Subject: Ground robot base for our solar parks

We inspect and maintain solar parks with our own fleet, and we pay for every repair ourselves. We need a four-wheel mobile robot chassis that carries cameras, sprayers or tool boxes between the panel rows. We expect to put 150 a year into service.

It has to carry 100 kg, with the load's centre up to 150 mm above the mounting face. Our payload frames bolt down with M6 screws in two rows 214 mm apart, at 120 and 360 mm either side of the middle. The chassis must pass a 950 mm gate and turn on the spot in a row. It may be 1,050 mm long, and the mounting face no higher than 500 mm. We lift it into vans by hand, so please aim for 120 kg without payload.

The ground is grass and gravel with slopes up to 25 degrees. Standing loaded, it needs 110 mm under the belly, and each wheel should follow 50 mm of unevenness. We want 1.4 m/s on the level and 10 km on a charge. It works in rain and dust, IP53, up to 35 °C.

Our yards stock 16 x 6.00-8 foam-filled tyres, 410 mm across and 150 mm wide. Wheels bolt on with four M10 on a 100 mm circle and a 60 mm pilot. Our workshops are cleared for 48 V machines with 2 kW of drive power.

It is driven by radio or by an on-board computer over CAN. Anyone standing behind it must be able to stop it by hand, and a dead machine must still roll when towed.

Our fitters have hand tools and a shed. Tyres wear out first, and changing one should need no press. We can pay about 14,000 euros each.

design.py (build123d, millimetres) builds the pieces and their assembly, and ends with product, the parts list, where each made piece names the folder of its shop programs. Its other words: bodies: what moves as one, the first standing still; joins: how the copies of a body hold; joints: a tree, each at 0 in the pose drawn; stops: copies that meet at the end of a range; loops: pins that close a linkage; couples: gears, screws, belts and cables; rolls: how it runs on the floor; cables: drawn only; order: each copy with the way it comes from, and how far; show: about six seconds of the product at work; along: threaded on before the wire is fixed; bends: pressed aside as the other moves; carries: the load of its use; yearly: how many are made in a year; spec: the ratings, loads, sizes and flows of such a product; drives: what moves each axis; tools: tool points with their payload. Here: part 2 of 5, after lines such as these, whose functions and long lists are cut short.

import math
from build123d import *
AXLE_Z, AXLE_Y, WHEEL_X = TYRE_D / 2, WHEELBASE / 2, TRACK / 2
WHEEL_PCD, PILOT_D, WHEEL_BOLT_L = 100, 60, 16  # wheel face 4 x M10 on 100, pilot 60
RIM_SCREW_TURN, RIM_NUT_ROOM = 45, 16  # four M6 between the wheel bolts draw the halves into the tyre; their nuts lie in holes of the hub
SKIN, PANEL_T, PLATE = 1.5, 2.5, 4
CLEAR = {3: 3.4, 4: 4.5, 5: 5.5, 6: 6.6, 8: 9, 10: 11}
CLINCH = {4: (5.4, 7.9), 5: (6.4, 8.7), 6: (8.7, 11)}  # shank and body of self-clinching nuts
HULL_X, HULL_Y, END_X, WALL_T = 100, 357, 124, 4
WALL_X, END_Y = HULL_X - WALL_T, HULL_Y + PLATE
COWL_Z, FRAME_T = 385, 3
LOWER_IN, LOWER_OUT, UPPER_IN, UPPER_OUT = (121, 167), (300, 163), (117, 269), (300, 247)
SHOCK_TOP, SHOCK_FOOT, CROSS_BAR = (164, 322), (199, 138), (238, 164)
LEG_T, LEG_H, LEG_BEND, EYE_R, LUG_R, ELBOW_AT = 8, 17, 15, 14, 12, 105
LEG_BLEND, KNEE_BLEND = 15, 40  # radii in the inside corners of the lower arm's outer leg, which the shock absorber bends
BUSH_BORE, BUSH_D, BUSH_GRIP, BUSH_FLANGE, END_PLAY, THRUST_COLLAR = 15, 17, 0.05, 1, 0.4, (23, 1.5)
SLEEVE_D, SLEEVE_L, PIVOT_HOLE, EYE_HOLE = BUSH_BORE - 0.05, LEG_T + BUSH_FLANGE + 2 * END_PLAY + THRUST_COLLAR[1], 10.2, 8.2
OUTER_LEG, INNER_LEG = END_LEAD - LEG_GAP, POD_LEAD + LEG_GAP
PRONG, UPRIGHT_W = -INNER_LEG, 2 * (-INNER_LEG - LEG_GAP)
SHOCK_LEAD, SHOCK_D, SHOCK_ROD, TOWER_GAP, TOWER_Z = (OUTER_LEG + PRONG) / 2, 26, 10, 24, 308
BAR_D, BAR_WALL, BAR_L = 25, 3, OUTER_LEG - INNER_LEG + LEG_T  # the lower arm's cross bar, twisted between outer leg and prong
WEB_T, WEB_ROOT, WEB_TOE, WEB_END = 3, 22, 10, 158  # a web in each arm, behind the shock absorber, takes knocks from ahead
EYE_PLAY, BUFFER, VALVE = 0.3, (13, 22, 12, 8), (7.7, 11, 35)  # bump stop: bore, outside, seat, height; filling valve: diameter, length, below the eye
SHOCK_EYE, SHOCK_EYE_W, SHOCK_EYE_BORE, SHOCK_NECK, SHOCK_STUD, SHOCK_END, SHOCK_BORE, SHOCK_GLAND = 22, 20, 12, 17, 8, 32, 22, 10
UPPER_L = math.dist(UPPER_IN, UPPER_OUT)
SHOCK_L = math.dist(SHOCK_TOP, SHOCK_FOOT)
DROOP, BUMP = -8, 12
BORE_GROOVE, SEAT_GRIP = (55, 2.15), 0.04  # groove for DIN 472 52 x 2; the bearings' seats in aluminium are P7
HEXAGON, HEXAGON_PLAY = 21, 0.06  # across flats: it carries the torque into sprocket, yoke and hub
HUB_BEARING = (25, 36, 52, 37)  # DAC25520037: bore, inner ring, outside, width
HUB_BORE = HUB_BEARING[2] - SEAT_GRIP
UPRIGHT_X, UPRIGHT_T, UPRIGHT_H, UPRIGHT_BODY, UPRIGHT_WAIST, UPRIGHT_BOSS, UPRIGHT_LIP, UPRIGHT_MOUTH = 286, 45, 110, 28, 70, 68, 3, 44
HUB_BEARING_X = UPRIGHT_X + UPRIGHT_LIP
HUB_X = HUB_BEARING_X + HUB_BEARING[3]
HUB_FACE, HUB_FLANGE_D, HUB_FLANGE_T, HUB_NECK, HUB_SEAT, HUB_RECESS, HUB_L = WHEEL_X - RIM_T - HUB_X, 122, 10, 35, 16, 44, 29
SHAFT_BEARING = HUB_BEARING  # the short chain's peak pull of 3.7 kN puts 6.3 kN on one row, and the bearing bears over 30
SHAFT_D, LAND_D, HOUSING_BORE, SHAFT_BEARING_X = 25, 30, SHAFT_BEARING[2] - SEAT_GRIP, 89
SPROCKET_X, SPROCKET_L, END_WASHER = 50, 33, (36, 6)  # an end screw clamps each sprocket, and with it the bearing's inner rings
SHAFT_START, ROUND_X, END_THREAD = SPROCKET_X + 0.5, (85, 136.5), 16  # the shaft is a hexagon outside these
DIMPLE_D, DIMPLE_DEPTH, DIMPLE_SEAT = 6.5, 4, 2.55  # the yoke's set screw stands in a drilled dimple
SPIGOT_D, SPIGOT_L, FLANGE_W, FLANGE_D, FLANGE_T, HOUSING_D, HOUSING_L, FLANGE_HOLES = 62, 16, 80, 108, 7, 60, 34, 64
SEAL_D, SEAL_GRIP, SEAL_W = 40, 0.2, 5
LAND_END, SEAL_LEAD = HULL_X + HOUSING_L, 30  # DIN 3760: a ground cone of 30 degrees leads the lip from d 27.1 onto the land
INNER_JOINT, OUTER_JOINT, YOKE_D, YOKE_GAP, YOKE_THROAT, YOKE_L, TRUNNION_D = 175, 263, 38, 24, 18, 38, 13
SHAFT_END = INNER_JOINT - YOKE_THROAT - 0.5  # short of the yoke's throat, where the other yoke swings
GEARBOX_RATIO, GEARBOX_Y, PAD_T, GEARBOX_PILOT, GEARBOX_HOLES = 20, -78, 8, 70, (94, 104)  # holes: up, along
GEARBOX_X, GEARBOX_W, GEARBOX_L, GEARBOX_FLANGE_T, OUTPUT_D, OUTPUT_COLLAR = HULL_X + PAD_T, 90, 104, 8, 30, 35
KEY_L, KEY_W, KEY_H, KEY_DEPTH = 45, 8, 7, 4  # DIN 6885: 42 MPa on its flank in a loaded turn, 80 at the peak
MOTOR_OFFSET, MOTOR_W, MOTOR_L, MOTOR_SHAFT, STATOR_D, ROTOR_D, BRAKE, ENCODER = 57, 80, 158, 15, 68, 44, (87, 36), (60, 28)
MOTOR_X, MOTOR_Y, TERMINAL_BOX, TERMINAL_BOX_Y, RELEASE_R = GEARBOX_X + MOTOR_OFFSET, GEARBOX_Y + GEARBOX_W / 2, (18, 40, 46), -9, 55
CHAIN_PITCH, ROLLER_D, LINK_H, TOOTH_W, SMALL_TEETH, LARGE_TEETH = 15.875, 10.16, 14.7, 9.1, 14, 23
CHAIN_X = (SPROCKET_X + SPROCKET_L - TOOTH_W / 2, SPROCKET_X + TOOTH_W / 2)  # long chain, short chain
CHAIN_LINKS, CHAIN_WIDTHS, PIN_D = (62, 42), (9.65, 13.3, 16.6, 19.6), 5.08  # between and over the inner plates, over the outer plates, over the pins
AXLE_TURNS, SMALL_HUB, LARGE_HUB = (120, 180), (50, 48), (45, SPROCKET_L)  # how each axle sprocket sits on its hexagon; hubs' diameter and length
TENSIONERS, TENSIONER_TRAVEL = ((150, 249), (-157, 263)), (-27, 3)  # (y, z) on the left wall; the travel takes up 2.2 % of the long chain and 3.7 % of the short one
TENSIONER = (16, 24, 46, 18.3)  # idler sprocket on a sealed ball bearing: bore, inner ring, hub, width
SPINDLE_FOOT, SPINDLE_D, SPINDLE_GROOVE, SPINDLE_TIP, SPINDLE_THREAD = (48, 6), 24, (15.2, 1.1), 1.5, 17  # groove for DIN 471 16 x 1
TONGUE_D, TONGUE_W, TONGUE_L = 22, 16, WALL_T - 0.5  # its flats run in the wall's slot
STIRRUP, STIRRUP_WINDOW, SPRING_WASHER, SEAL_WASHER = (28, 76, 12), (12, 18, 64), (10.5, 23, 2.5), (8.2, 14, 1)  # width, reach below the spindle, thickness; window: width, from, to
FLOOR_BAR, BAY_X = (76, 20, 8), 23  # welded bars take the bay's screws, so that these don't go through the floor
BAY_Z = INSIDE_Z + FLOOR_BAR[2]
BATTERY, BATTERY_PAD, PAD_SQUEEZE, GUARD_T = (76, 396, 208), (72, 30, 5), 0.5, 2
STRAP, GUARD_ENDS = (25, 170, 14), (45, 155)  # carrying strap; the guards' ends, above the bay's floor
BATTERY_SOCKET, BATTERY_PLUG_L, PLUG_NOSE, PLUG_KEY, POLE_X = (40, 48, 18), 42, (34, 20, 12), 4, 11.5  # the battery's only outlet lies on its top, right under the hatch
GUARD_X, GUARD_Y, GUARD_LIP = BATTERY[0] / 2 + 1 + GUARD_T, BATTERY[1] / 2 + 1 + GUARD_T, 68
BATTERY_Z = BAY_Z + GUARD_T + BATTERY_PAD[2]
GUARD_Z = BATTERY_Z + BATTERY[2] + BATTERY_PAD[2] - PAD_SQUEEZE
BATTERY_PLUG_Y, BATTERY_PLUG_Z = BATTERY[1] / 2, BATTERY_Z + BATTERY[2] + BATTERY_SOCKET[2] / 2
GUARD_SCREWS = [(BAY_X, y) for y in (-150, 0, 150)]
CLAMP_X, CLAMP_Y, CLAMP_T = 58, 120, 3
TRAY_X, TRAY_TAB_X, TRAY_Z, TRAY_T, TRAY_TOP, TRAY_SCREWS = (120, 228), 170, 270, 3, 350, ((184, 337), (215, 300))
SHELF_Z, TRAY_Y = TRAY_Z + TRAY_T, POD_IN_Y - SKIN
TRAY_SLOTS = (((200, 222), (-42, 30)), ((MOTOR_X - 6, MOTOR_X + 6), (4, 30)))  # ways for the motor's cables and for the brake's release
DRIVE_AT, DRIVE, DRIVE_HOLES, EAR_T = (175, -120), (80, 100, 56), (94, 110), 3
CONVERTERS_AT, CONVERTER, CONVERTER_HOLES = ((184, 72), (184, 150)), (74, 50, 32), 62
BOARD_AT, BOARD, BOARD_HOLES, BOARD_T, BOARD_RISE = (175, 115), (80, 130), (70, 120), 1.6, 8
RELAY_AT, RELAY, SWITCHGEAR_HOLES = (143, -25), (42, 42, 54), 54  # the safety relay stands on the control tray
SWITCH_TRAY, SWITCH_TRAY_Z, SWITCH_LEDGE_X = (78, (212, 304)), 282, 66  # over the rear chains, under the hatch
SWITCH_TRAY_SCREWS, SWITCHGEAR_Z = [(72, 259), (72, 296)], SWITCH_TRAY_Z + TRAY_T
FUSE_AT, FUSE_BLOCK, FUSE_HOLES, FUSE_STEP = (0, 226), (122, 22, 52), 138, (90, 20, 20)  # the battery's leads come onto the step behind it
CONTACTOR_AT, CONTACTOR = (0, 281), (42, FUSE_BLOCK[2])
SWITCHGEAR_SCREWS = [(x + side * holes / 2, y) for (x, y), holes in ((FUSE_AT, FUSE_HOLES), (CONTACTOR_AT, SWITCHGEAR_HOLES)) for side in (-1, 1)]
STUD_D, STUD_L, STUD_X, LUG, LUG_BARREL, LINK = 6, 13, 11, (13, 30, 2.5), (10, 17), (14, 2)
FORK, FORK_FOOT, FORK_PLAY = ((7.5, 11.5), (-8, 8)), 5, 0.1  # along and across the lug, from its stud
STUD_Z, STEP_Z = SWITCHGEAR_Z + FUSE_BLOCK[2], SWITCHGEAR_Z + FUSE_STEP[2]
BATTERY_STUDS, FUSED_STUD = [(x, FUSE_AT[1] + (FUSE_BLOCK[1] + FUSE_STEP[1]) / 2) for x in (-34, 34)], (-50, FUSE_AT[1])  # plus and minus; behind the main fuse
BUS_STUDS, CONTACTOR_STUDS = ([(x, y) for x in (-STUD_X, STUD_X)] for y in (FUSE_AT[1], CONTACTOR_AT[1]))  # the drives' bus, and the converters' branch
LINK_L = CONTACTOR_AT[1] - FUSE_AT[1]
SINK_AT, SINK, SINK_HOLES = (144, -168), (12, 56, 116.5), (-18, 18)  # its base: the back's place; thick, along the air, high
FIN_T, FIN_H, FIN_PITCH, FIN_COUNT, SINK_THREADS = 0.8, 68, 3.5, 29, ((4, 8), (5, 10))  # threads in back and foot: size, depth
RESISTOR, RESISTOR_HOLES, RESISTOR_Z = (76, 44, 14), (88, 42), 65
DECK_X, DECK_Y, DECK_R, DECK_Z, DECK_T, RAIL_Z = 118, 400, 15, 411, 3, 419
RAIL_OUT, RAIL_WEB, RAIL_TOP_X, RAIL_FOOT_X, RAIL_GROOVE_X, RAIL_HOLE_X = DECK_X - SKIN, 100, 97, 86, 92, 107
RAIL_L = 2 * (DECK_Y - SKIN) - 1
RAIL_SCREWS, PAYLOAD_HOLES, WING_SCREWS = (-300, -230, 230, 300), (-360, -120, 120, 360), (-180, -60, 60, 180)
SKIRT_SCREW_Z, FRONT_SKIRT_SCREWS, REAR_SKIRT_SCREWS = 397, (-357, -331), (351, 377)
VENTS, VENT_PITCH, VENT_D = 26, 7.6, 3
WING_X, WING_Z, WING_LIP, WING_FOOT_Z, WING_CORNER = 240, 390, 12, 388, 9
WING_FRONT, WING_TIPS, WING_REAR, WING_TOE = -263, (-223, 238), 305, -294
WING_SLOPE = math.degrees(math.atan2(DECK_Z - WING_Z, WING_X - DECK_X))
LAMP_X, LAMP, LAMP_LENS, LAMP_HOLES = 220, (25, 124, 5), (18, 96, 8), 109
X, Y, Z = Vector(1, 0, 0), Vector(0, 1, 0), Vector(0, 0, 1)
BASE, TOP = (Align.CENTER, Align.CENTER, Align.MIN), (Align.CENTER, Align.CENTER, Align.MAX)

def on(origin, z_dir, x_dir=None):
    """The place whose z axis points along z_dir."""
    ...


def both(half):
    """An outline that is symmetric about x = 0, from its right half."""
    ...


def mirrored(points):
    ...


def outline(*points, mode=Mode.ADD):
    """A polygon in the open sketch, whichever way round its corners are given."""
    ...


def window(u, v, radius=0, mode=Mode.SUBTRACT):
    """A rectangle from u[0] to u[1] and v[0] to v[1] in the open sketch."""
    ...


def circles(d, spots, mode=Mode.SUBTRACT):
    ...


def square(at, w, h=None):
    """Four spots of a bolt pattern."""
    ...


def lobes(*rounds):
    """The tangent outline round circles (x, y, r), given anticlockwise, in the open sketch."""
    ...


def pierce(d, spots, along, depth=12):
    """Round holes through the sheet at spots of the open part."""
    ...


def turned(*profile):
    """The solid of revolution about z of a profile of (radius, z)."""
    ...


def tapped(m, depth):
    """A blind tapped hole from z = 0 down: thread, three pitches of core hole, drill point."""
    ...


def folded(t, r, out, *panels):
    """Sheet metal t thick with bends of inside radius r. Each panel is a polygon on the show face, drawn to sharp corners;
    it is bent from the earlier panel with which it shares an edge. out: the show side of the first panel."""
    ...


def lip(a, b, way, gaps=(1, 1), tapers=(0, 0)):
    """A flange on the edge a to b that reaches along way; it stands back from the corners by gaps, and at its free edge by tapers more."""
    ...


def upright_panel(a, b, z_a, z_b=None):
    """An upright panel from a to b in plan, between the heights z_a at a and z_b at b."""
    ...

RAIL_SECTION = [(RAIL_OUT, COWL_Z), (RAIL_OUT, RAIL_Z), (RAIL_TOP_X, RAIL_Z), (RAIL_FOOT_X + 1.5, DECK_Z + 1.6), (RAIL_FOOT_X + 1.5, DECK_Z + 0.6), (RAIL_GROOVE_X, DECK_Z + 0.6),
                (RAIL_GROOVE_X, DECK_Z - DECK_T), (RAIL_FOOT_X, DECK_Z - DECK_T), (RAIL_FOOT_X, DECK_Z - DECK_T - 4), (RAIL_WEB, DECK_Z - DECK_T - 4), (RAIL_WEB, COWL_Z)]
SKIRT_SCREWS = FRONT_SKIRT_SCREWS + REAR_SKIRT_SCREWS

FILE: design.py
def rail(hand):
    """Extruded payload rail; the deck plate lies in its groove. hand: 1 left, -1 right."""
    with BuildPart() as bar:
        with BuildSketch(Plane.XZ):
            outline(*[(hand * x, z) for x, z in RAIL_SECTION])
        extrude(amount=RAIL_L / 2, both=True)
        fillet(bar.edges().filter_by(Axis.Z).filter_by(lambda e: abs(e.center().X) > RAIL_OUT - 1), DECK_R - SKIN)
        with Locations(*[(hand * RAIL_HOLE_X, y, RAIL_Z) for y in RAIL_SCREWS]):
            CounterSinkHole(CLEAR[6] / 2, 6.72, counter_sink_angle=90)
        with Locations(*[(hand * RAIL_HOLE_X, y, RAIL_Z) for y in PAYLOAD_HOLES]):
            add(tapped(6, 12), mode=Mode.SUBTRACT)  # M6 for the payload
        with Locations(*[on((hand * RAIL_OUT, y, SKIRT_SCREW_Z), X * hand) for y in SKIRT_SCREWS]):
            add(tapped(5, 10), mode=Mode.SUBTRACT)
        pierce(CLEAR[5], [(hand * RAIL_HOLE_X, y, SKIRT_SCREW_Z) for y in WING_SCREWS], X, 24)
    return bar.part


def make_left_rail():
    return rail(1)


def make_right_rail():
    return rail(-1)


def make_deck_plate():
    with BuildPart() as plate:
        Box(2 * RAIL_GROOVE_X - 2, RAIL_L - 0.4, DECK_T, align=BASE)
    return plate.part


def skirt(end, screws, vents):
    """Half of the dark band round the deck. end: -1 front, 1 rear."""
    y, heights = end * DECK_Y, (COWL_Z + 0.5, RAIL_Z)
    side = upright_panel((DECK_X, y), (DECK_X, end * 0.5), heights)
    with BuildPart() as band:
        add(folded(SKIN, DECK_R - SKIN, Y * end, upright_panel((-DECK_X, y), (DECK_X, y), heights), side, mirrored(side)))
        with BuildSketch(Plane.XZ.offset(-y)):
            outline(*both([(RAIL_FOOT_X, DECK_Z), (RAIL_TOP_X, RAIL_Z)]))
            if vents:
                with Locations((0, SKIRT_SCREW_Z)), GridLocations(VENT_PITCH, 0, vents, 1):
                    Circle(VENT_D / 2)
        extrude(amount=SKIN, both=True, mode=Mode.SUBTRACT)
        pierce(CLEAR[5], both([(DECK_X, y, SKIRT_SCREW_Z) for y in (*screws, *[y for y in WING_SCREWS if y * end > 0])]), X)
    return band.part


def make_front_skirt():
    return skirt(-1, FRONT_SKIRT_SCREWS, VENTS)


def make_rear_skirt():
    return skirt(1, REAR_SKIRT_SCREWS, 0)


def wing_top(x, y):
    return Vector(x, y, DECK_Z - (x - DECK_X) * math.tan(math.radians(WING_SLOPE)))


WING_UP = Z.rotate(Axis.Y, WING_SLOPE)


def make_left_wing():
    root_front, root_rear = wing_top(DECK_X, WING_FRONT), wing_top(DECK_X, WING_REAR)
    tip_front, tip_rear = (wing_top(WING_X, y) for y in WING_TIPS)
    back = lambda a, b: a + (b - a).normalized() * WING_CORNER
    top = [root_front, back(tip_front, root_front), back(tip_front, tip_rear), back(tip_rear, tip_front), back(tip_rear, root_rear), root_rear]
    run = (top[1] - top[0]).normalized()
    toe = Vector(DECK_X + 1, WING_TOE, WING_FOOT_Z + 1.5)
    fall = toe - top[0] - run * (toe - top[0]).dot(run)
    facet = [top[0] + run * 1, top[1] - run * 2.5, top[1] - run * 2.5 + fall * ((WING_LIP - 1) / -fall.Z), toe]
    lips = [lip(a, b, -Z * WING_LIP, gaps) for a, b, gaps in zip(top[1:], top[2:], ((2.4, 2.2), (2.2, 1.9), (1.9, 2.2), (2.2, 9)))]
    flange = lip(root_front, root_rear, Z * (WING_FOOT_Z - DECK_Z), (6, 45))
    with BuildPart() as wing:
        add(folded(PANEL_T, PANEL_T, WING_UP, top, facet, *lips, flange))
        pierce(CLINCH[5][0], [(DECK_X, y, SKIRT_SCREW_Z) for y in WING_SCREWS], X)
        pierce(CLINCH[4][0], [wing_top(LAMP_X, y) for y in (-LAMP_HOLES / 2, LAMP_HOLES / 2)], WING_UP)
        pierce(10, [wing_top(LAMP_X, 0)], WING_UP)
    return wing.part


def make_right_wing():
    with BuildPart() as wing:
        mirror(make_left_wing(), about=Plane.YZ)
    return wing.part


# ---------------------------------------------------------------- suspension

def lower_plate(rounds, bushes, shock):
    """A leg of the lower arm, drawn in (x, z) as it stands."""
    with BuildPart() as leg:
        with BuildSketch():
            for group in rounds:
                lobes(*group)
            circles(BUSH_D, bushes)
            circles(BAR_D + 0.3, [CROSS_BAR])
            if shock:
                circles(EYE_HOLE, [SHOCK_FOOT])
        extrude(amount=LEG_T / 2, both=True)
    return leg.part


LOWER_ROOT, LOWER_TIP, LOWER_LUG, LOWER_KNEE = (*LOWER_IN, EYE_R), (*LOWER_OUT, EYE_R), (*SHOCK_FOOT, LUG_R), (*CROSS_BAR, BAR_D / 2 + 6)


def make_lower_outer_leg():
    shank = (LOWER_IN[0], LOWER_IN[1] - 3, LEG_H / 2 + 1)
    waist = (LOWER_IN[0] + 42, LOWER_IN[1] - 4, LEG_H / 2 + 1)
    with BuildPart() as leg:
        with BuildSketch() as flat:
            circles(2 * EYE_R, [LOWER_IN], Mode.ADD)
            lobes(shank, (*CROSS_BAR, shank[2]))
            lobes(waist, LOWER_LUG, (*CROSS_BAR, shank[2] - 1))
            circles(2 * LOWER_KNEE[2], [CROSS_BAR], Mode.ADD)
            fillet(flat.vertices().filter_by_position(Axis.X, LOWER_IN[0], waist[0]), LEG_BLEND)
            fillet(flat.vertices().filter_by_position(Axis.X, SHOCK_FOOT[0] + LUG_R, CROSS_BAR[0]), KNEE_BLEND)
            circles(BUSH_D, [LOWER_IN])
            circles(BAR_D + 0.3, [CROSS_BAR])
            circles(EYE_HOLE, [SHOCK_FOOT])
        extrude(amount=LEG_T / 2, both=True)
    return leg.part


def make_lower_prong():
    return lower_plate([(LOWER_LUG, LOWER_TIP, LOWER_KNEE)], [LOWER_OUT], True)


def make_lower_inner_leg():
    return lower_plate([(LOWER_ROOT, LOWER_KNEE), (LOWER_KNEE[:2] + (LOWER_KNEE[2] - 0.5,), LOWER_TIP)], [LOWER_IN, LOWER_OUT], False)


def make_cross_bar():
    with BuildPart() as bar:
        Cylinder(BAR_D / 2, BAR_L)
        Hole(BAR_D / 2 - BAR_WALL)
    return bar.part


def make_bar_plug():
    """Pushed in flush, as the pod's wall passes close to the bar's end."""
    r = BAR_D / 2 - BAR_WALL + 0.3
    with BuildPart() as plug:
        add(turned((0, 0), (r, 0), (r, -7), (r - 0.8, -8), (r - 2.5, -8), (r - 2.5, -2.5), (0, -2.5)))
    return plug.part


def web(half, knee, end, *holes):
    """A plate between an arm's legs, in (x from the inner pivot, lead); its slanted edge runs from the inner leg's root to the prong."""
    with BuildPart() as plate:
        with BuildSketch():
            outline((WEB_ROOT, -half), (end, -half), (end, half), (knee - WEB_TOE, half), (WEB_ROOT, WEB_TOE - half))
            for d, x, lead in holes:
                circles(d, [(x, lead)])
        extrude(amount=WEB_T / 2, both=True)
    return plate.part


def make_lower_web():
    bar = math.dist(LOWER_IN, CROSS_BAR) - BAR_D / 2
    return web(PRONG - LEG_T / 2, bar, bar, (30, 80, -16))


def make_upper_web():
    """Lies under the legs and the cross bar."""
    return web(PRONG, ELBOW_AT, WEB_END, (30, 72, -18), (30, 131, 0))


def upper_plate(start, end, eyes):
    """A straight leg of the upper arm along x, from its inner pivot."""
    with BuildPart() as leg:
        with BuildSketch():
            window((start, end), (-LEG_H / 2, LEG_H / 2), mode=Mode.ADD)
            circles(2 * EYE_R, [(x, 0) for x in eyes], Mode.ADD)
            circles(BUSH_D, [(x, 0) for x in eyes])
        extrude(amount=LEG_T / 2, both=True)
    return leg.part


def make_upper_outer_leg():
    """Bent round the shock absorber to form the arm's cross bar."""
    leg = [(0, -LEG_H / 2, LEG_T / 2), (ELBOW_AT, -LEG_H / 2, LEG_T / 2), (ELBOW_AT, LEG_H / 2, LEG_T / 2), (0, LEG_H / 2, LEG_T / 2)]
    with BuildPart() as elbow:
        add(folded(LEG_T, LEG_BEND, Z, leg, lip(leg[1], leg[2], -Z * (OUTER_LEG - INNER_LEG), (0, 0))))
        Cylinder(EYE_R, LEG_T)
        Cylinder(BUSH_D / 2, LEG_T, mode=Mode.SUBTRACT)
    return elbow.part


def make_upper_prong():
    return upper_plate(ELBOW_AT, UPPER_L, [UPPER_L])


def make_upper_inner_leg():
    return upper_plate(0, UPPER_L, [0, UPPER_L])


SLEEVE_PROFILE = [(SLEEVE_D / 2 - 0.3, 0), (SLEEVE_D / 2, -0.3), (SLEEVE_D / 2, THRUST_COLLAR[1] - SLEEVE_L), (THRUST_COLLAR[0] / 2, THRUST_COLLAR[1] - SLEEVE_L), (THRUST_COLLAR[0] / 2, -SLEEVE_L)]


def make_pivot_sleeve():
    """Clamped by the pivot screw; the arm's bush turns on it, and its collar lets both legs of an arm share a knock from ahead."""
    with BuildPart() as sleeve:
        add(turned((0, 0), *SLEEVE_PROFILE, (0, -SLEEVE_L)))
        Hole(PIVOT_HOLE / 2)
    return sleeve.part


def make_pivot_bush():
    with BuildPart() as bush:
        Cylinder(11.5, BUSH_FLANGE, align=TOP)
        Cylinder((BUSH_D + BUSH_GRIP) / 2, BUSH_FLANGE + LEG_T, align=TOP)
        Hole(BUSH_BORE / 2)
    return bush.part


def swung(point, angle):
    """A point of the lower arm, with the arm raised by angle."""
    return Vector(LOWER_IN) + (Vector(point) - Vector(LOWER_IN)).rotate(Axis.Z, angle)


SHOCK_IN, SHOCK_OUT = ((swung(SHOCK_FOOT, angle) - Vector(SHOCK_TOP)).length - SHOCK_L for angle in (BUMP, DROOP))


def shock_eye():
    Cylinder(SHOCK_EYE / 2, SHOCK_EYE_W, rotation=(90, 0, 0))
    Cylinder(SHOCK_EYE_BORE / 2, SHOCK_EYE_W, rotation=(90, 0, 0), mode=Mode.SUBTRACT)


def make_eye_sleeve(gap):
    """It slips into its fork, whose inner faces are masked; the eye's bolt then draws the fork onto it, and the eye turns between its collars."""
    end = (gap - EYE_PLAY) / 2
    half = [(4.05, end), (6.7, end), (7.5, end - 0.8), (7.5, SHOCK_EYE_W / 2 + 0.1), (SHOCK_EYE_BORE / 2 - 0.03, SHOCK_EYE_W / 2 + 0.1)]
    with BuildPart() as sleeve:
        add(turned(*half, *[(r, -z) for r, z in half[::-1]]))
    return sleeve.part


def make_shock_head():
    """The top eye, screwed into the end of the tube."""
    with BuildPart() as head:
        add(turned((0, -8), (7, -8), (7, -SHOCK_NECK), (4, -SHOCK_NECK), (4, -SHOCK_NECK - SHOCK_STUD), (0, -SHOCK_NECK - SHOCK_STUD)))
        shock_eye()
    return head.part


def make_shock_body():
    """Oil damper and air spring in one tube; it hangs from its top eye, and is pumped up for the payload at its valve."""
    end, r = SHOCK_END - SHOCK_L, SHOCK_D / 2
    with BuildPart() as body:
        add(turned((0, -SHOCK_NECK - SHOCK_STUD - 2), (4, -SHOCK_NECK - SHOCK_STUD - 2), (4, -SHOCK_NECK), (r - 2, -SHOCK_NECK), (r, -SHOCK_NECK - 2), (r, end + 1), (r - 1, end), (SHOCK_ROD / 2 + 0.03, end),
                   (SHOCK_ROD / 2 + 0.03, end + SHOCK_GLAND), (SHOCK_BORE / 2, end + SHOCK_GLAND), (SHOCK_BORE / 2, -SHOCK_NECK - SHOCK_STUD - 4), (0, -SHOCK_NECK - SHOCK_STUD - 4)))
        with Locations(on((0, r - 1, -VALVE[2]), Y)):
            Cylinder(VALVE[0] / 2, VALVE[1] + 1, align=BASE)
    return body.part


def make_shock_rod():
    buffer, piston = SHOCK_END + SHOCK_IN, SHOCK_END + SHOCK_GLAND + SHOCK_OUT
    with BuildPart() as rod:
        add(turned((0, 8), (9, 8), (9, BUFFER[2]), (BUFFER[0] / 2, BUFFER[2]), (BUFFER[0] / 2, buffer), (SHOCK_ROD / 2, buffer), (SHOCK_ROD / 2, piston),
                   (SHOCK_BORE / 2 - 0.03, piston), (SHOCK_BORE / 2 - 0.03, piston + 20), (0, piston + 20)))
        shock_eye()
    return rod.part


def make_shock_buffer():
    """Cushions the last 8 mm of the wheel's rise."""
    return make_ring(BUFFER[0], BUFFER[1], BUFFER[3])


# ---------------------------------------------------------------- upright and hub; z is the axle, x points up

PIVOT_RISE, PIVOT_DEPTH = (UPPER_OUT[1] - LOWER_OUT[1]) / 2, LOWER_OUT[0] - UPRIGHT_X
UPRIGHT_LUG, UPRIGHT_FILLET, LEAD_IN = UPRIGHT_H - 2 * PIVOT_RISE, 8.5, 0.5
HUB_GROOVE_Z = HUB_X - UPRIGHT_X


def upright_outline():
    """Two lugs for the wishbones and the waist between them."""
    with BuildSketch() as flat:
        Rectangle(UPRIGHT_H, UPRIGHT_W)
        fillet(flat.vertices(), 2)
        with Locations(*[(0, side * (UPRIGHT_WAIST / 2 + 15)) for side in (-1, 1)]):
            RectangleRounded(UPRIGHT_H - 2 * UPRIGHT_LUG, 30, UPRIGHT_FILLET, mode=Mode.SUBTRACT)
    return flat.sketch


def make_upright():
    bore, (groove, width) = HUB_BORE / 2, BORE_GROOVE
    with BuildPart() as upright:
        extrude(upright_outline(), amount=UPRIGHT_BODY)
        Cylinder(UPRIGHT_BOSS / 2, UPRIGHT_T, align=BASE)
        add(turned((0, 0), (UPRIGHT_MOUTH / 2, 0), (UPRIGHT_MOUTH / 2, UPRIGHT_LIP), (bore, UPRIGHT_LIP), (bore, HUB_GROOVE_Z), (groove / 2, HUB_GROOVE_Z), (groove / 2, HUB_GROOVE_Z + width),
                   (bore, HUB_GROOVE_Z + width), (bore, UPRIGHT_T - LEAD_IN), (bore + LEAD_IN, UPRIGHT_T), (0, UPRIGHT_T)), mode=Mode.SUBTRACT)
        pierce(PIVOT_HOLE, [(x, 0, PIVOT_DEPTH) for x in (-PIVOT_RISE, PIVOT_RISE)], Y, UPRIGHT_W)
    return upright.part


HUB_OUTSIDE = [(HUB_NECK / 2 - LEAD_IN, 0), (HUB_NECK / 2, LEAD_IN), (HUB_NECK / 2, HUB_FACE - HUB_FLANGE_T), (HUB_FLANGE_D / 2 - 1, HUB_FACE - HUB_FLANGE_T), (HUB_FLANGE_D / 2, HUB_FACE - HUB_FLANGE_T + 1),
               (HUB_FLANGE_D / 2, HUB_FACE - 1), (HUB_FLANGE_D / 2 - 1, HUB_FACE), (PILOT_D / 2 - 0.1, HUB_FACE), (PILOT_D / 2 - 0.1, HUB_L - 1), (PILOT_D / 2 - 1.1, HUB_L)]


def make_hub():
    with BuildPart() as hub:
        add(turned((0, 0), *HUB_OUTSIDE, (HUB_RECESS / 2, HUB_L), (HUB_RECESS / 2, HUB_SEAT), (0, HUB_SEAT)))
        with BuildSketch():
            RegularPolygon(HEXAGON / 2, 6, major_radius=False)
            with PolarLocations(WHEEL_PCD / 2, 4):
                Circle(10 / 2)
            with PolarLocations(WHEEL_PCD / 2, 4, RIM_SCREW_TURN):
                Circle(RIM_NUT_ROOM / 2)
        extrude(amount=HUB_L, mode=Mode.SUBTRACT)
    return hub.part


def bearing_ring(sizes, outer):
    bore, shoulder, outside, width = sizes
    with BuildPart() as ring:
        with BuildSketch():
            Circle((outside if outer else shoulder) / 2)
            Circle((shoulder + 0.1 if outer else bore) / 2, mode=Mode.SUBTRACT)
        extrude(amount=width)
        if outer:  # the seals stand back from the faces
            for z in (0, width):
                with Locations((0, 0, z)):
                    Cylinder((shoulder + outside) / 4 + 1.5, 0.6, mode=Mode.SUBTRACT)
    return ring.part


def make_circlip():
    """DIN 472 52 x 2"""
    bore, groove = HUB_BEARING[2], BORE_GROOVE[0]
    with BuildPart() as clip:
        with BuildSketch():
            Circle(groove / 2)
            with Locations((0.8, 0)):
                Circle(groove / 2 - 3.8, mode=Mode.SUBTRACT)
            circles(6, [(bore / 2 - 2.5, y) for y in (-7, 7)], Mode.ADD)
            circles(2.5, [(bore / 2 - 2.8, y) for y in (-7, 7)])
            window((0, groove), (-4.5, 4.5))
            Circle(groove / 2, mode=Mode.INTERSECT)
        extrude(amount=2)
    return clip.part


# ---------------------------------------------------------------- half-shaft: a bought telescopic cardan shaft

def fork(pin):
    """The ears of a yoke round the origin, standing on z = -YOKE_THROAT. pin: the direction of its trunnions."""
    with BuildPart() as ears:
        with BuildSketch(Plane((0, 0, 0), x_dir=Z, z_dir=pin)):
            Circle(10)
            window((-YOKE_THROAT, 0), (-10, 10), mode=Mode.ADD)
            Circle(TRUNNION_D / 2, mode=Mode.SUBTRACT)
        extrude(amount=YOKE_D / 2, both=True)
        Cylinder(YOKE_D / 2, 2 * YOKE_THROAT, mode=Mode.INTERSECT)
        pierce(2 * YOKE_D, [(0, 0, 0)], pin, YOKE_GAP)
    return ears.part


def hexagon_bore(z_from, z_to, screw_z, outside):
    """For the inner shaft, with an M6 hole over the flat toward +x, in the open part."""
    with BuildSketch(Plane.XY.offset(z_from)) as bore:
        RegularPolygon(HEXAGON / 2, 6, major_radius=False, rotation=30)
    extrude(bore.sketch, amount=z_to - z_from, mode=Mode.SUBTRACT)
    pierce(6, [(outside / 2, 0, screw_z)], X, outside - HEXAGON + 2)


KEY_TOP, FLAT_R, YOKE_SCREW_Z = OUTPUT_D / 2 - KEY_DEPTH + KEY_H, (HEXAGON - HEXAGON_PLAY) / 2, -(YOKE_L + YOKE_THROAT) / 2


def make_inner_yoke():
    with BuildPart() as yoke:
        add(fork(X))
        with Locations((0, 0, -YOKE_THROAT)):
            Cylinder(YOKE_D / 2, YOKE_L - YOKE_THROAT, align=TOP)
        hexagon_bore(-YOKE_L, -YOKE_THROAT, YOKE_SCREW_Z, YOKE_D)
    return yoke.part


def make_cardan_cross():
    with BuildPart() as cross:
        for turn in ((0, 90, 0), (90, 0, 0)):
            Cylinder(TRUNNION_D / 2 - 0.03, YOKE_D - 3, rotation=turn)
            Cylinder(TRUNNION_D / 2 + 1, YOKE_GAP - 0.1, rotation=turn)
        Cylinder(TRUNNION_D / 2 + 2.5, TRUNNION_D + 3)
    return cross.part


def telescope(tube):
    """The yoke of the sleeve, with its hexagon bore, or that of the slider, with its hexagon bar."""
    with BuildPart() as half:
        add(fork(Y))
        with Locations((0, 0, -YOKE_THROAT)):
            Cylinder(YOKE_D / 2, 5, align=TOP)
            if tube:
                Cylinder(15, 44, align=TOP)
        with BuildSketch(Plane.XY.offset(-YOKE_THROAT - 5)):
            RegularPolygon((17 if tube else 16.92) / 2, 6, major_radius=False)
        extrude(amount=-39, mode=Mode.SUBTRACT if tube else Mode.ADD)
    return half.part


STUB_THREAD = (HUB_X + HUB_SEAT - OUTER_JOINT, HUB_X + HUB_SEAT + 19 - OUTER_JOINT)


def make_stub_axle():
    """The outer yoke with the wheel's axle; it reaches toward -z."""
    collar, seat = HUB_BEARING_X - OUTER_JOINT, HUB_X - OUTER_JOINT
    with BuildPart() as stub:
        add(fork(X))
        add(turned(*[(r, -z) for r, z in ((0, YOKE_THROAT), (YOKE_D / 2, YOKE_THROAT), (YOKE_D / 2, collar - 4), (16, collar - 4), (16, collar), (HUB_BEARING[0] / 2 - 0.01, collar),
                                          (HUB_BEARING[0] / 2 - 0.01, seat - 0.5), (8, seat - 0.5), (8, STUB_THREAD[1] - 1), (7, STUB_THREAD[1]), (0, STUB_THREAD[1]))]))
        with BuildSketch(Plane.XY.offset(0.5 - seat)):
            RegularPolygon((HEXAGON - HEXAGON_PLAY) / 2, 6, major_radius=False)
        extrude(amount=0.5 - HUB_SEAT)
    return stub.part


# ---------------------------------------------------------------- inner shaft and its housing

SHOULDER_Z, CLIP_Z = SHAFT_BEARING_X + SHAFT_BEARING[3] - HULL_X, SHAFT_BEARING_X - HULL_X
SEAL_Z = HOUSING_L - SEAL_W - 0.5
HOUSING_OUTSIDE = [(SPIGOT_D / 2 - 0.65, -SPIGOT_L), (SPIGOT_D / 2 - 0.15, LEAD_IN - SPIGOT_L), (SPIGOT_D / 2 - 0.15, 0), (FLANGE_D / 2, 0), (FLANGE_D / 2, FLANGE_T),
                   (HOUSING_D / 2, FLANGE_T), (HOUSING_D / 2, HOUSING_L - 1), (HOUSING_D / 2 - 1, HOUSING_L)]
HOUSING_SEAL_SIDE = [(SEAL_D / 2 + LEAD_IN, HOUSING_L), (SEAL_D / 2, HOUSING_L - LEAD_IN), (SEAL_D / 2, SEAL_Z), (17, SEAL_Z)]
HOUSING_BEARING_SIDE = [(17, SHOULDER_Z + 1), (23, SHOULDER_Z + 1), (23, SHOULDER_Z), (HOUSING_BORE / 2, SHOULDER_Z), (HOUSING_BORE / 2, LEAD_IN - SPIGOT_L), (HOUSING_BORE / 2 + LEAD_IN, -SPIGOT_L)]


def make_bearing_housing():
    with BuildPart() as housing:
        add(turned(*HOUSING_OUTSIDE, *HOUSING_SEAL_SIDE, *HOUSING_BEARING_SIDE))
        with Locations((0, 0, CLIP_Z)):
            Cylinder(BORE_GROOVE[0] / 2, BORE_GROOVE[1], align=TOP, mode=Mode.SUBTRACT)
        with BuildSketch():
            Circle(FLANGE_D)
            Rectangle(FLANGE_W, FLANGE_W, mode=Mode.SUBTRACT)
            circles(CLEAR[5], square((0, 0), FLANGE_HOLES), Mode.ADD)
        extrude(amount=FLANGE_T, mode=Mode.SUBTRACT)
    return housing.part


SLIP_R, SEAT_R, COLLAR_X = SHAFT_D / 2 - 0.015, SHAFT_D / 2 + 0.008, HULL_X + SHOULDER_Z  # the bearing's seat is m6

SHAFT_PROFILE = [(r, x - SHAFT_START) for r, x in (
    (FLAT_R - 0.5, SHAFT_START), (SLIP_R, SHAFT_START + 2.5), (SLIP_R, SHAFT_BEARING_X), (SEAT_R, SHAFT_BEARING_X + 1), (SEAT_R, COLLAR_X), (LAND_D / 2, COLLAR_X),
    (LAND_D / 2, LAND_END), (SLIP_R, LAND_END + (LAND_D / 2 - SLIP_R) / math.tan(math.radians(SEAL_LEAD))), (SLIP_R, SHAFT_END - 2.5), (FLAT_R - 0.5, SHAFT_END))]
DIMPLES = [INNER_JOINT + YOKE_SCREW_Z - SHAFT_START]


def make_inner_shaft():
    with BuildPart() as shaft:
        add(turned((0, 0), *SHAFT_PROFILE, (0, SHAFT_END - SHAFT_START)))
        for x, end in zip(ROUND_X, (SHAFT_START, SHAFT_END)):
            with BuildSketch(Plane.XY.offset(x - SHAFT_START)):
                Circle(SHAFT_D)
                RegularPolygon(FLAT_R, 6, major_radius=False, rotation=30, mode=Mode.SUBTRACT)
            extrude(amount=end - x, mode=Mode.SUBTRACT)
        with Locations(*[on((FLAT_R, 0, z), X) for z in DIMPLES]):
            add(turned((0, 0), (DIMPLE_D / 2, 0), (DIMPLE_D / 2, 0.3 * DIMPLE_D - DIMPLE_DEPTH), (0, -DIMPLE_DEPTH)), mode=Mode.SUBTRACT)
        with Locations(on((0, 0, 0), -Z)):
            add(tapped(8, END_THREAD), mode=Mode.SUBTRACT)
    return shaft.part


def make_end_washer():
    with BuildPart() as washer:
        Cylinder(END_WASHER[0] / 2, END_WASHER[1], align=TOP)
        CounterSinkHole(CLEAR[8] / 2, HEADS["ISO10642"][8][0] / 2, counter_sink_angle=90)
    return washer.part


def make_shaft_seal():
    r, lip_r = (SEAL_D + SEAL_GRIP) / 2, LAND_D / 2 + 0.02
    with BuildPart() as seal:
        add(turned((r, 0), (r, SEAL_W), (lip_r, SEAL_W), (lip_r + 1, SEAL_W - 2), (lip_r, 1.5), (lip_r + 1, 0.5), (lip_r + 2.2, 0.5), (lip_r + 2.2, SEAL_W - 2), (r - 1.5, SEAL_W - 2), (r - 1.5, 0)))
    return seal.part


# ---------------------------------------------------------------- chain drive

def pitch_radius(teeth):
    return CHAIN_PITCH / 2 / math.sin(math.pi / teeth)


def toothed(teeth, hub, rows):
    """A sprocket for 10B-1 chain in the open part; rows: where its rims begin."""
    r, seat, flank = pitch_radius(teeth), ROLLER_D / 2 + 0.1, math.radians(25)
    u, v = seat * math.sin(flank), seat * math.cos(flank)
    with BuildSketch() as gap:
        circles(2 * seat, [(r, 0)], Mode.ADD)
        outline((r - u, -v), (r - u + 7, -v - 7 * math.tan(flank)), (r - u + 7, v + 7 * math.tan(flank)), (r - u, v))
    with BuildSketch(*[Plane.XY.offset(z) for z in rows]) as rims:
        Circle(r + 3.3)
        with PolarLocations(0, teeth, start_angle=180):
            add(gap.sketch, mode=Mode.SUBTRACT)
    Cylinder(hub[0] / 2, hub[1], align=BASE)
    extrude(rims.sketch, amount=TOOTH_W)


def make_axle_sprocket():
    with BuildPart() as sprocket:
        toothed(LARGE_TEETH, LARGE_HUB, [0])
        with BuildSketch():
            RegularPolygon(HEXAGON / 2, 6, major_radius=False, rotation=30)
        extrude(amount=LARGE_HUB[1], mode=Mode.SUBTRACT)
    return sprocket.part


def make_drive_sprocket():
    with BuildPart() as sprocket:
        toothed(SMALL_TEETH, SMALL_HUB, [0, SPROCKET_L - TOOTH_W])
        with BuildSketch():
            Circle(OUTPUT_D / 2)
            window((0, KEY_TOP + 0.3), (-KEY_W / 2, KEY_W / 2), mode=Mode.ADD)
        extrude(amount=SMALL_HUB[1], mode=Mode.SUBTRACT)
    return sprocket.part


def make_drive_key():
    with BuildPart() as key:
        with BuildSketch():
            SlotOverall(KEY_L, KEY_W)
        extrude(amount=KEY_H)
        chamfer(key.edges().filter_by(Plane.XY), 0.3)
    return key.part


CHAIN_WAYS = (1, -1)  # along y from the left gearbox to the long and to the short chain's axle


def chain_runs(chain, turn):
    """The pins of a left chain that lie in the teeth of drive sprocket, axle sprocket and tensioner, in (y, z). Angles start straight down; turn: that of the tensioner."""
    way, small, large = CHAIN_WAYS[chain], pitch_radius(SMALL_TEETH), pitch_radius(LARGE_TEETH)
    (y, z), span = TENSIONERS[chain], AXLE_Y - way * GEARBOX_Y
    near, high = way * (y - GEARBOX_Y), z - AXLE_Z
    below = -math.degrees(math.asin((large - small) / span))
    down = math.degrees(math.atan2(high, near) - math.asin(2 * small / math.hypot(high, near)))
    up = math.degrees(math.asin((small + large) / math.hypot(high, span - near)) - math.atan2(high, span - near))

    def seats(centre, teeth, phase, start, end):
        step = 360 / teeth
        angles = [phase + k * step for k in range(round((start - phase) / step), round((end - phase) / step) + 1)]
        return [Vector(centre) + Vector(0, -pitch_radius(teeth)).rotate(Axis.Z, way * angle) for angle in angles]

    return [seats((GEARBOX_Y, AXLE_Z), SMALL_TEETH, 0, down - 180, below), seats((way * AXLE_Y, AXLE_Z), LARGE_TEETH, AXLE_TURNS[chain], below, 180 + up),
            seats((y, z), SMALL_TEETH, turn, down, up)[::-1]]


def free_spans(runs):
    """The ends of each straight between two sprockets, and its length in pitches."""
    return [(a[-1], b[0], (b[0] - a[-1]).length / CHAIN_PITCH) for a, b in zip(runs, runs[1:] + runs[:1])]


TENSIONER_TURNS = [min(range(26), key=lambda turn: sum((n - round(n)) ** 2 for a, b, n in free_spans(chain_runs(chain, turn)))) for chain in (0, 1)]


def chain_pins(chain):
    runs = chain_runs(chain, TENSIONER_TURNS[chain])
    return [pin for run, (a, b, n) in zip(runs, free_spans(runs)) for pin in (*run, *[a + (b - a) * (k / round(n)) for k in range(1, round(n))])]


def make_chain(which):
    pins = chain_pins(which)
    places = [Location((p + q) / 2, (0, 0, math.degrees(math.atan2(q.Y - p.Y, q.X - p.X)))) for p, q in zip(pins, pins[1:] + pins[:1])]
    inside, inner, outer, over = (w / 2 for w in CHAIN_WIDTHS)
    plate = SlotCenterToCenter(CHAIN_PITCH - 0.2, LINK_H)
    with BuildPart() as chain:
        for first, lo, hi in ((0, inside, inner), (1, inner, outer)):
            link = extrude(plate, amount=hi - lo, mode=Mode.PRIVATE)
            add([place * Pos(0, 0, z) * link for place in places[first::2] for z in (lo, -hi)])
        with Locations(*pins):
            add(turned((0, -over), (PIN_D / 2, -over), (PIN_D / 2, -inside), (ROLLER_D / 2, -inside), (ROLLER_D / 2, inside), (PIN_D / 2, inside), (PIN_D / 2, over), (0, over)))
    return chain.part


TONGUE_PROFILE = [(TONGUE_D / 2 - LEAD_IN, TONGUE_L), (TONGUE_D / 2, TONGUE_L - LEAD_IN), (TONGUE_D / 2, 0), (SPINDLE_FOOT[0] / 2, 0), (SPINDLE_FOOT[0] / 2, -SPINDLE_FOOT[1])]


def journal(chain):
    """The sprocket's end of a spindle, from its tip to its foot at z = 0, and where its circlip's groove begins. chain: 0 long, 1 short."""
    shoulder, r = CHAIN_X[chain] + TENSIONER[3] / 2 - WALL_X, TENSIONER[0] / 2 - 0.01
    groove = shoulder - TENSIONER[3] - 0.1
    tip = groove - SPINDLE_GROOVE[1] - SPINDLE_TIP
    return [(r - LEAD_IN, tip), (r, tip + LEAD_IN), (r, shoulder), (SPINDLE_D / 2, shoulder), (SPINDLE_D / 2, -SPINDLE_FOOT[1])], groove


def spindle(chain):
    """A pulling chain lifts it with up to 3.9 kN, which the draw screw takes; a spring washer keeps its foot flat on the wall, which is masked and greased there."""
    profile, groove = journal(chain)
    with BuildPart() as pin:
        add(turned((0, TONGUE_L), *TONGUE_PROFILE, *profile[::-1], (0, profile[0][1])))
        with BuildSketch():
            Circle(TONGUE_D)
            Rectangle(TONGUE_D + 2, TONGUE_W, mode=Mode.SUBTRACT)
        extrude(amount=TONGUE_L, mode=Mode.SUBTRACT)
        with Locations((0, 0, TONGUE_L)):
            add(tapped(10, SPINDLE_THREAD), mode=Mode.SUBTRACT)
        with BuildSketch(Plane.XY.offset(groove)):
            Circle(SPINDLE_D / 2)
            Circle(SPINDLE_GROOVE[0] / 2, mode=Mode.SUBTRACT)
        extrude(amount=-SPINDLE_GROOVE[1], mode=Mode.SUBTRACT)
    return pin.part


def make_long_chain_spindle():
    return spindle(0)


def make_short_chain_spindle():
    return spindle(1)


def make_tensioner_stirrup():
    """On the pod's side of a spindle; the draw screw comes up through the floor into its lower end. x points up."""
    (width, reach, t), (gap, top, bottom) = STIRRUP, STIRRUP_WINDOW
    with BuildPart() as stirrup:
        with BuildSketch():
            window((-reach, width / 2), (-width / 2, width / 2), 6, Mode.ADD)
            window((-bottom, -top), (-gap / 2, gap / 2), 2)
            Circle(CLEAR[10] / 2, mode=Mode.SUBTRACT)
        extrude(amount=t)
        pierce(8, [(-(reach + bottom) / 2, 0, t / 2)], X, reach - bottom)
    return stirrup.part


def make_roller_core():
    """Inner ring of the tensioner's bearing."""
    bore, ring, hub, width = TENSIONER
    half = [(bore / 2, width / 2), (ring / 2, width / 2), (ring / 2, 2), (ring / 2 + 2, 2)]
    with BuildPart() as core:
        add(turned(*half, *[(r, -z) for r, z in half[::-1]]))
    return core.part


def make_tensioner_sprocket():
    """Idler sprocket with the outer ring of its bearing."""
    bore, ring, hub, width = TENSIONER
    half = [(0, TOOTH_W), (ring / 2 + 0.05, TOOTH_W), (ring / 2 + 0.05, 2.05), (ring / 2 + 2.05, 2.05)]
    with BuildPart() as sprocket:
        toothed(SMALL_TEETH, (hub, TOOTH_W / 2), [-TOOTH_W / 2])
        add(turned(*half, *[(r, -z) for r, z in half[::-1]]), mode=Mode.SUBTRACT)
    return sprocket.part


def make_roller_circlip():
    """DIN 471 16 x 1"""
    r = SPINDLE_GROOVE[0] / 2
    with BuildPart() as clip:
        with BuildSketch():
            with Locations((-0.4, 0)):
                Circle(r + 1.8)
            circles(3.6, [(r + 1.2, y) for y in (-3.4, 3.4)], Mode.ADD)
            circles(1.7, [(r + 1.4, y) for y in (-3.4, 3.4)])
            Circle(r, mode=Mode.SUBTRACT)
            window((0, 2 * r), (-1.7, 1.7))
        extrude(amount=1)
    return clip.part


# ---------------------------------------------------------------- geared motor, bought as one unit

def make_gearbox_housing():
    """It stands on z = 0, x points up, and the motor is flanged to its -y side."""
    with BuildPart() as housing:
        with BuildSketch():
            RectangleRounded(*[h + 16 for h in GEARBOX_HOLES], 8)
            circles(CLEAR[8], square((0, 0), *GEARBOX_HOLES))
        extrude(amount=GEARBOX_FLANGE_T)
        with BuildSketch():
            RectangleRounded(GEARBOX_W, GEARBOX_W, 4)
        extrude(amount=GEARBOX_L)
        Cylinder(GEARBOX_PILOT / 2 - 0.15, PAD_T - 1, align=TOP)
        with BuildSketch(Plane.XY.offset(14)):
            RectangleRounded(GEARBOX_W - 12, GEARBOX_W - 12, 12)
        extrude(amount=GEARBOX_L - 30, mode=Mode.SUBTRACT)
        with Locations((0, 0, GEARBOX_L - 4)):
            Cylinder(OUTPUT_COLLAR / 2 + 0.03, 2 * GEARBOX_L, align=TOP, mode=Mode.SUBTRACT)
        pierce(24, [(0, -GEARBOX_W / 2, MOTOR_OFFSET)], Y, 14)
    return housing.part


KEY_X = (SHAFT_START + SPROCKET_X + SMALL_HUB[1]) / 2


def make_gearbox_output():
    """The output shaft with its hypoid wheel."""
    tip, shoulder, seat, r, wheel = SHAFT_START - GEARBOX_X, SPROCKET_X + SMALL_HUB[1] - GEARBOX_X, OUTPUT_D / 2 - 0.005, OUTPUT_COLLAR / 2, MOTOR_OFFSET - 11
    with BuildPart() as output:
        add(turned((0, tip), (seat - 1, tip), (seat, tip + 1), (seat, shoulder), (r, shoulder), (r, 14.1), (19, 14.1), (19, wheel - 14), (37, wheel - 14), (37, wheel), (21, wheel + 1),
                   (21, wheel - 4), (19, wheel - 4), (19, GEARBOX_L - 16.1), (r, GEARBOX_L - 16.1), (r, GEARBOX_L - 5), (0, GEARBOX_L - 5)))
        with BuildSketch(Plane.YZ.offset(OUTPUT_D / 2 - KEY_DEPTH)):
            with Locations((0, KEY_X - GEARBOX_X)):
                SlotOverall(KEY_L, KEY_W, rotation=90)
        extrude(amount=KEY_H, mode=Mode.SUBTRACT)
        with Locations(on((0, 0, tip), -Z)):
            add(tapped(8, END_THREAD), mode=Mode.SUBTRACT)
    return output.part


def make_motor_case():
    """Finned frame with both end shields; z is the motor's axis, and the terminal box lies toward +x."""
    with BuildPart() as case:
        with BuildSketch():
            RectangleRounded(MOTOR_W, MOTOR_W, 8)
        extrude(amount=MOTOR_L)
        with BuildSketch(Plane.XY.offset(14)):
            for turn in (0, 90, 270):
                with Locations(Rot(0, 0, turn) * Pos(-MOTOR_W / 2, 0)), GridLocations(0, 8, 1, 8):
                    Rectangle(7, 4, mode=Mode.ADD)
            Circle(STATOR_D / 2)
        extrude(amount=MOTOR_L - 28, mode=Mode.SUBTRACT)
        with Locations((MOTOR_W / 2 + TERMINAL_BOX[0] / 2, 0, TERMINAL_BOX_Y - MOTOR_Y)):
            Box(*TERMINAL_BOX)
        Cylinder(MOTOR_SHAFT / 2 + 0.03, MOTOR_L, align=BASE, mode=Mode.SUBTRACT)
    return case.part


def make_motor_stator():
    """Laminations with the end turns of the winding."""
    bore, r = ROTOR_D / 2 + 0.7, STATOR_D / 2
    with BuildPart() as stator:
        add(turned((bore + 2, 18), (r - 3, 18), (r - 3, 30), (r, 30), (r, MOTOR_L - 30), (r - 3, MOTOR_L - 30), (r - 3, MOTOR_L - 18), (bore + 2, MOTOR_L - 18),
                   (bore + 2, MOTOR_L - 30), (bore, MOTOR_L - 30), (bore, 30), (bore + 2, 30)))
    return stator.part


def make_motor_rotor():
    """Shaft, magnets and the hypoid pinion."""
    r, end = MOTOR_SHAFT / 2, MOTOR_L + BRAKE[1] + 12
    with BuildPart() as rotor:
        add(turned((0, -25), (9, -25), (10, -9), (r, -9), (r, 14.1), (r + 3, 14.1), (r + 3, 30), (ROTOR_D / 2, 30), (ROTOR_D / 2, MOTOR_L - 30), (r + 3, MOTOR_L - 30),
                   (r + 3, MOTOR_L - 14.1), (r, MOTOR_L - 14.1), (r, end), (0, end)))
    return rotor.part


def make_motor_can(d, length, depth):
    """The brake or the encoder on the motor's tail."""
    with BuildPart() as can:
        Cylinder(d / 2, length, align=BASE)
        chamfer(can.edges().sort_by(Axis.Z)[-1], 2)
        Cylinder(MOTOR_SHAFT / 2 + 0.2, depth, align=BASE, mode=Mode.SUBTRACT)
    return can.part


def make_motor_brake():
    """With the lever of its hand release and the seat for the Bowden cable's sheath, toward -y."""
    with BuildPart() as brake:
        add(make_motor_can(*BRAKE, BRAKE[1]))
        with BuildSketch(Plane.XY, Plane.XY.offset(BRAKE[1] / 2)):
            window((-6, 6), (-RELEASE_R - 6, 2 - BRAKE[0] / 2), mode=Mode.ADD)
        extrude(amount=4)
    return brake.part


# ---------------------------------------------------------------- battery bay, trays and electrics

def make_chain_guard():
    """Wall of the battery bay; it keeps battery and hands off the chains."""
    wall = upright_panel((GUARD_X, -GUARD_Y), (GUARD_X, GUARD_Y), (BAY_Z, GUARD_Z - GUARD_T))
    ends = [upright_panel((GUARD_X, y), (GUARD_X - 20, y), [BAY_Z + z for z in GUARD_ENDS]) for y in (-GUARD_Y, GUARD_Y)]
    with BuildPart() as guard:
        add(folded(GUARD_T, GUARD_T, X, wall, lip(wall[0], wall[1], X * (5 - GUARD_X), (8, 8)), lip(wall[2], wall[3], X * (GUARD_LIP - GUARD_X), (8, 8)), *ends))
        pierce(CLEAR[5], [(*p, BAY_Z) for p in GUARD_SCREWS], Z)
        pierce(CLINCH[5][0], [(CLAMP_X, y, GUARD_Z) for y in (-CLAMP_Y, CLAMP_Y)], Z)
    return guard.part


def make_battery_pad():
    with BuildPart() as pad:
        with BuildSketch():
            RectangleRounded(*BATTERY_PAD[:2], 3)
            circles(11, both([(BAY_X, 0)]))
        extrude(amount=BATTERY_PAD[2])
    return pad.part


def make_clamp_bar():
    with BuildPart() as bar:
        with BuildSketch():
            RectangleRounded(2 * GUARD_LIP, BATTERY_PAD[1], 4)
            circles(CLEAR[5], both([(CLAMP_X, 0)]))
        extrude(amount=CLAMP_T)
    return bar.part


def plug_nose():
    """The keyed nose of the battery's plug, from the origin along -y."""
    width, length, height = PLUG_NOSE
    with BuildPart() as nose:
        with BuildSketch(Plane.XZ):
            RectangleRounded(width, height, 2)
            with Locations((0, height / 2)):
                Rectangle(PLUG_KEY, PLUG_KEY, mode=Mode.SUBTRACT)
        extrude(amount=length)
    return nose.part


def make_battery_plug():
    """It is pulled 20 to the rear by its ribs; its leads then swing aside, and every stud below is dead and free for a socket spanner."""
    width, length, height = BATTERY_SOCKET
    with BuildPart() as plug:
        with BuildSketch(Plane.XZ):
            RectangleRounded(width, height, 2)
        extrude(amount=-BATTERY_PLUG_L)
        with Locations((0, BATTERY_PLUG_L / 2, 0)), GridLocations(width, 5, 2, 5):
            Box(2, 2.5, height, mode=Mode.SUBTRACT)
        add(plug_nose())
    return plug.part


def make_battery():
    with BuildPart() as battery:
        Box(*BATTERY, align=BASE)
        fillet(battery.edges().filter_by(Axis.Z), 2)
        with Locations((0, BATTERY_PLUG_Y, BATTERY_PLUG_Z - BATTERY_Z)):
            Box(*BATTERY_SOCKET, align=(Align.CENTER, Align.MAX, Align.CENTER))
            add(plug_nose(), mode=Mode.SUBTRACT)
        width, length, rise = STRAP
        with BuildSketch(Plane.YZ):
            outline(*both([(length / 2, BATTERY[2]), (length / 2 - 25, BATTERY[2] + rise)]))
            outline(*both([(length / 2 - 5, BATTERY[2]), (length / 2 - 26, BATTERY[2] + rise - 2)]), mode=Mode.SUBTRACT)
        extrude(amount=width / 2, both=True)
    return battery.part


DRIVE_SCREWS = square(DRIVE_AT, *DRIVE_HOLES)
CONVERTER_SCREWS = [(x, y + side * CONVERTER_HOLES / 2) for x, y in CONVERTERS_AT for side in (-1, 1)]
RELAY_SCREWS = [(RELAY_AT[0], RELAY_AT[1] + side * SWITCHGEAR_HOLES / 2) for side in (-1, 1)]
BOARD_POSTS, POST_D = square(BOARD_AT, *BOARD_HOLES), 4.2


def tray(nuts, posts):
    """Shelf and heat sink in a pod, hung between the pod's walls."""
    (inner, outer), y = TRAY_X, TRAY_Y
    half = [(inner, y - 16), (TRAY_TAB_X, y - 16), (TRAY_TAB_X, y), (outer, y)]
    shelf = [(u, v, TRAY_Z) for u, v in [*half, *[(u, -v) for u, v in half[::-1]]]]
    with BuildPart() as sheet:
        add(folded(TRAY_T, 4, -Z, shelf, *[upright_panel((TRAY_TAB_X, v), (outer, v), (TRAY_Z, TRAY_TOP)) for v in (-y, y)]))
        pierce(CLINCH[5][0], [(x, v, z) for x, z in TRAY_SCREWS for v in (-y, y)], Y)
        with BuildSketch(Plane.XY.offset(TRAY_Z)):
            for spans in TRAY_SLOTS:
                window(*spans, 5, Mode.ADD)
            circles(CLINCH[4][0], nuts, Mode.ADD)
            if posts:
                circles(POST_D, posts, Mode.ADD)
        extrude(amount=TRAY_T, mode=Mode.SUBTRACT)
    return sheet.part


def make_tray_shim():
    """Between a tray's tab and the pod's wall; 1 or 2 mm sheet is taken where the welded pod needs it."""
    with BuildPart() as shim:
        with BuildSketch(Plane.XZ):
            window((TRAY_TAB_X, TRAY_X[1]), (TRAY_Z + 15, TRAY_TOP), 3, Mode.ADD)
            circles(CLEAR[5], TRAY_SCREWS)
        extrude(amount=SKIN / 2, both=True)
    return shim.part


def make_control_tray():
    return tray(DRIVE_SCREWS + RELAY_SCREWS, BOARD_POSTS)


def make_supply_tray():
    return tray(DRIVE_SCREWS + CONVERTER_SCREWS, [])


def make_switch_tray():
    """Carries fuses and contactor, and shields them from the rear chains."""
    with BuildPart() as plate:
        with BuildSketch():
            window((-SWITCH_TRAY[0], SWITCH_TRAY[0]), SWITCH_TRAY[1], 8, Mode.ADD)
            circles(CLEAR[5], both(SWITCH_TRAY_SCREWS))
            circles(CLINCH[4][0], SWITCHGEAR_SCREWS)
        extrude(amount=TRAY_T)
    return plate.part


def make_controller_board():
    with BuildPart() as board:
        with BuildSketch():
            Rectangle(*BOARD)
            circles(3.2, square((0, 0), *BOARD_HOLES))
        extrude(amount=BOARD_T)
    return board.part


def make_module(size, foot, holes, m, fins=0):
    """A cased electric unit on a foot with screw holes."""
    with BuildPart() as unit:
        with BuildSketch():
            RectangleRounded(*foot, 3)
            circles(CLEAR[m], holes)
        extrude(amount=EAR_T)
        with BuildSketch():
            RectangleRounded(*size[:2], 2) if len(size) == 3 else Circle(size[0] / 2)
        extrude(amount=size[-1])
        if fins:
            with Locations((0, 0, size[-1])), GridLocations(8, 0, fins, 1):
                Box(4, size[1], 8, mode=Mode.SUBTRACT)
    return unit.part


def make_servo_drive():
    return make_module(DRIVE, [h + 10 for h in DRIVE_HOLES], square((0, 0), *DRIVE_HOLES), 4, 6)


def make_converter():
    return make_module(CONVERTER, (CONVERTER[0], CONVERTER_HOLES + 12), [(0, side * CONVERTER_HOLES / 2) for side in (-1, 1)], 4, 6)


def make_switchgear(size, holes=SWITCHGEAR_HOLES):
    return make_module(size, (holes + 10, 26), both([(holes / 2, 0)]), 4)


def studs(spots):
    """Terminal studs on the open part."""
    with Locations(*spots):
        add(turned((0, 0), (STUD_D / 2, 0), (STUD_D / 2, STUD_L - 0.6), (STUD_D / 2 - 0.6, STUD_L), (0, STUD_L)))


def lug_palm(play=0):
    """The outline of a lug's palm, in the open sketch."""
    lobes((0, 0, LUG[0] / 2 + play), (LUG[1] - LUG_BARREL[1], 0, LUG_BARREL[0] / 2 - 1 + play))


def lug_fork():
    """Moulded beside a stud; the lug's palm lies in it, and so can't turn with the nut toward the next pole."""
    with BuildPart() as fork:
        with BuildSketch(Plane.XY.offset(-FORK_FOOT)):
            window(*FORK, mode=Mode.ADD)
        extrude(amount=FORK_FOOT + LUG[2])
        with BuildSketch():
            lug_palm(FORK_PLAY)
        extrude(amount=LUG[2], mode=Mode.SUBTRACT)
    return fork.part


FUSE_STUDS = [(x - FUSE_AT[0], y - FUSE_AT[1], z - SWITCHGEAR_Z) for spots, z in ((BATTERY_STUDS, STEP_Z), ([FUSED_STUD, *BUS_STUDS], STUD_Z)) for x, y in spots]
POLE_STUDS = both([(STUD_X, 0, CONTACTOR[1])])


def make_fuse_block():
    with BuildPart() as block:
        add(make_switchgear(FUSE_BLOCK, FUSE_HOLES))
        with Locations((0, FUSE_BLOCK[1] / 2, 0)):
            Box(*FUSE_STEP, align=(Align.CENTER, Align.MIN, Align.MIN))
        studs(FUSE_STUDS)
        add([on(p, Z, Y) * lug_fork() for p in FUSE_STUDS[:3]])
    return block.part


def make_contactor():
    with BuildPart() as contactor:
        add(make_switchgear(CONTACTOR))
        studs(POLE_STUDS)
        add(Pos(POLE_STUDS[0]) * Pos(0, 0, LINK[1]) * lug_fork())
    return contactor.part


def make_bus_link():
    """28 mm2 of copper for 80 A. A sleeve covers it, and a cap each stud; both are left out"""
    with BuildPart() as link:
        with BuildSketch():
            SlotCenterToCenter(LINK_L, LINK[0], rotation=90)
            circles(CLEAR[STUD_D], [(0, y) for y in (-LINK_L / 2, LINK_L / 2)])
        extrude(amount=LINK[1])
    return link.part


def make_cable_lug():
    """Its palm lies on z = 0, and its cable leaves along x."""
    (reach, t), (d, length) = LUG[1:], LUG_BARREL
    with BuildPart() as lug:
        with BuildSketch():
            lug_palm()
            Circle(CLEAR[STUD_D] / 2, mode=Mode.SUBTRACT)
        extrude(amount=t)
        with Locations(on((reach - length, 0, d / 2 + 0.2), X)):
            Cylinder(d / 2, length, align=BASE)
    return lug.part


def make_brake_resistor():
    return make_module(RESISTOR, [h + 12 for h in RESISTOR_HOLES], square((0, 0), *RESISTOR_HOLES), 4)


FIN_TOP, RESISTOR_SCREWS = SINK[2] - FIN_T / 2, square((0, RESISTOR_Z), *RESISTOR_HOLES[::-1])
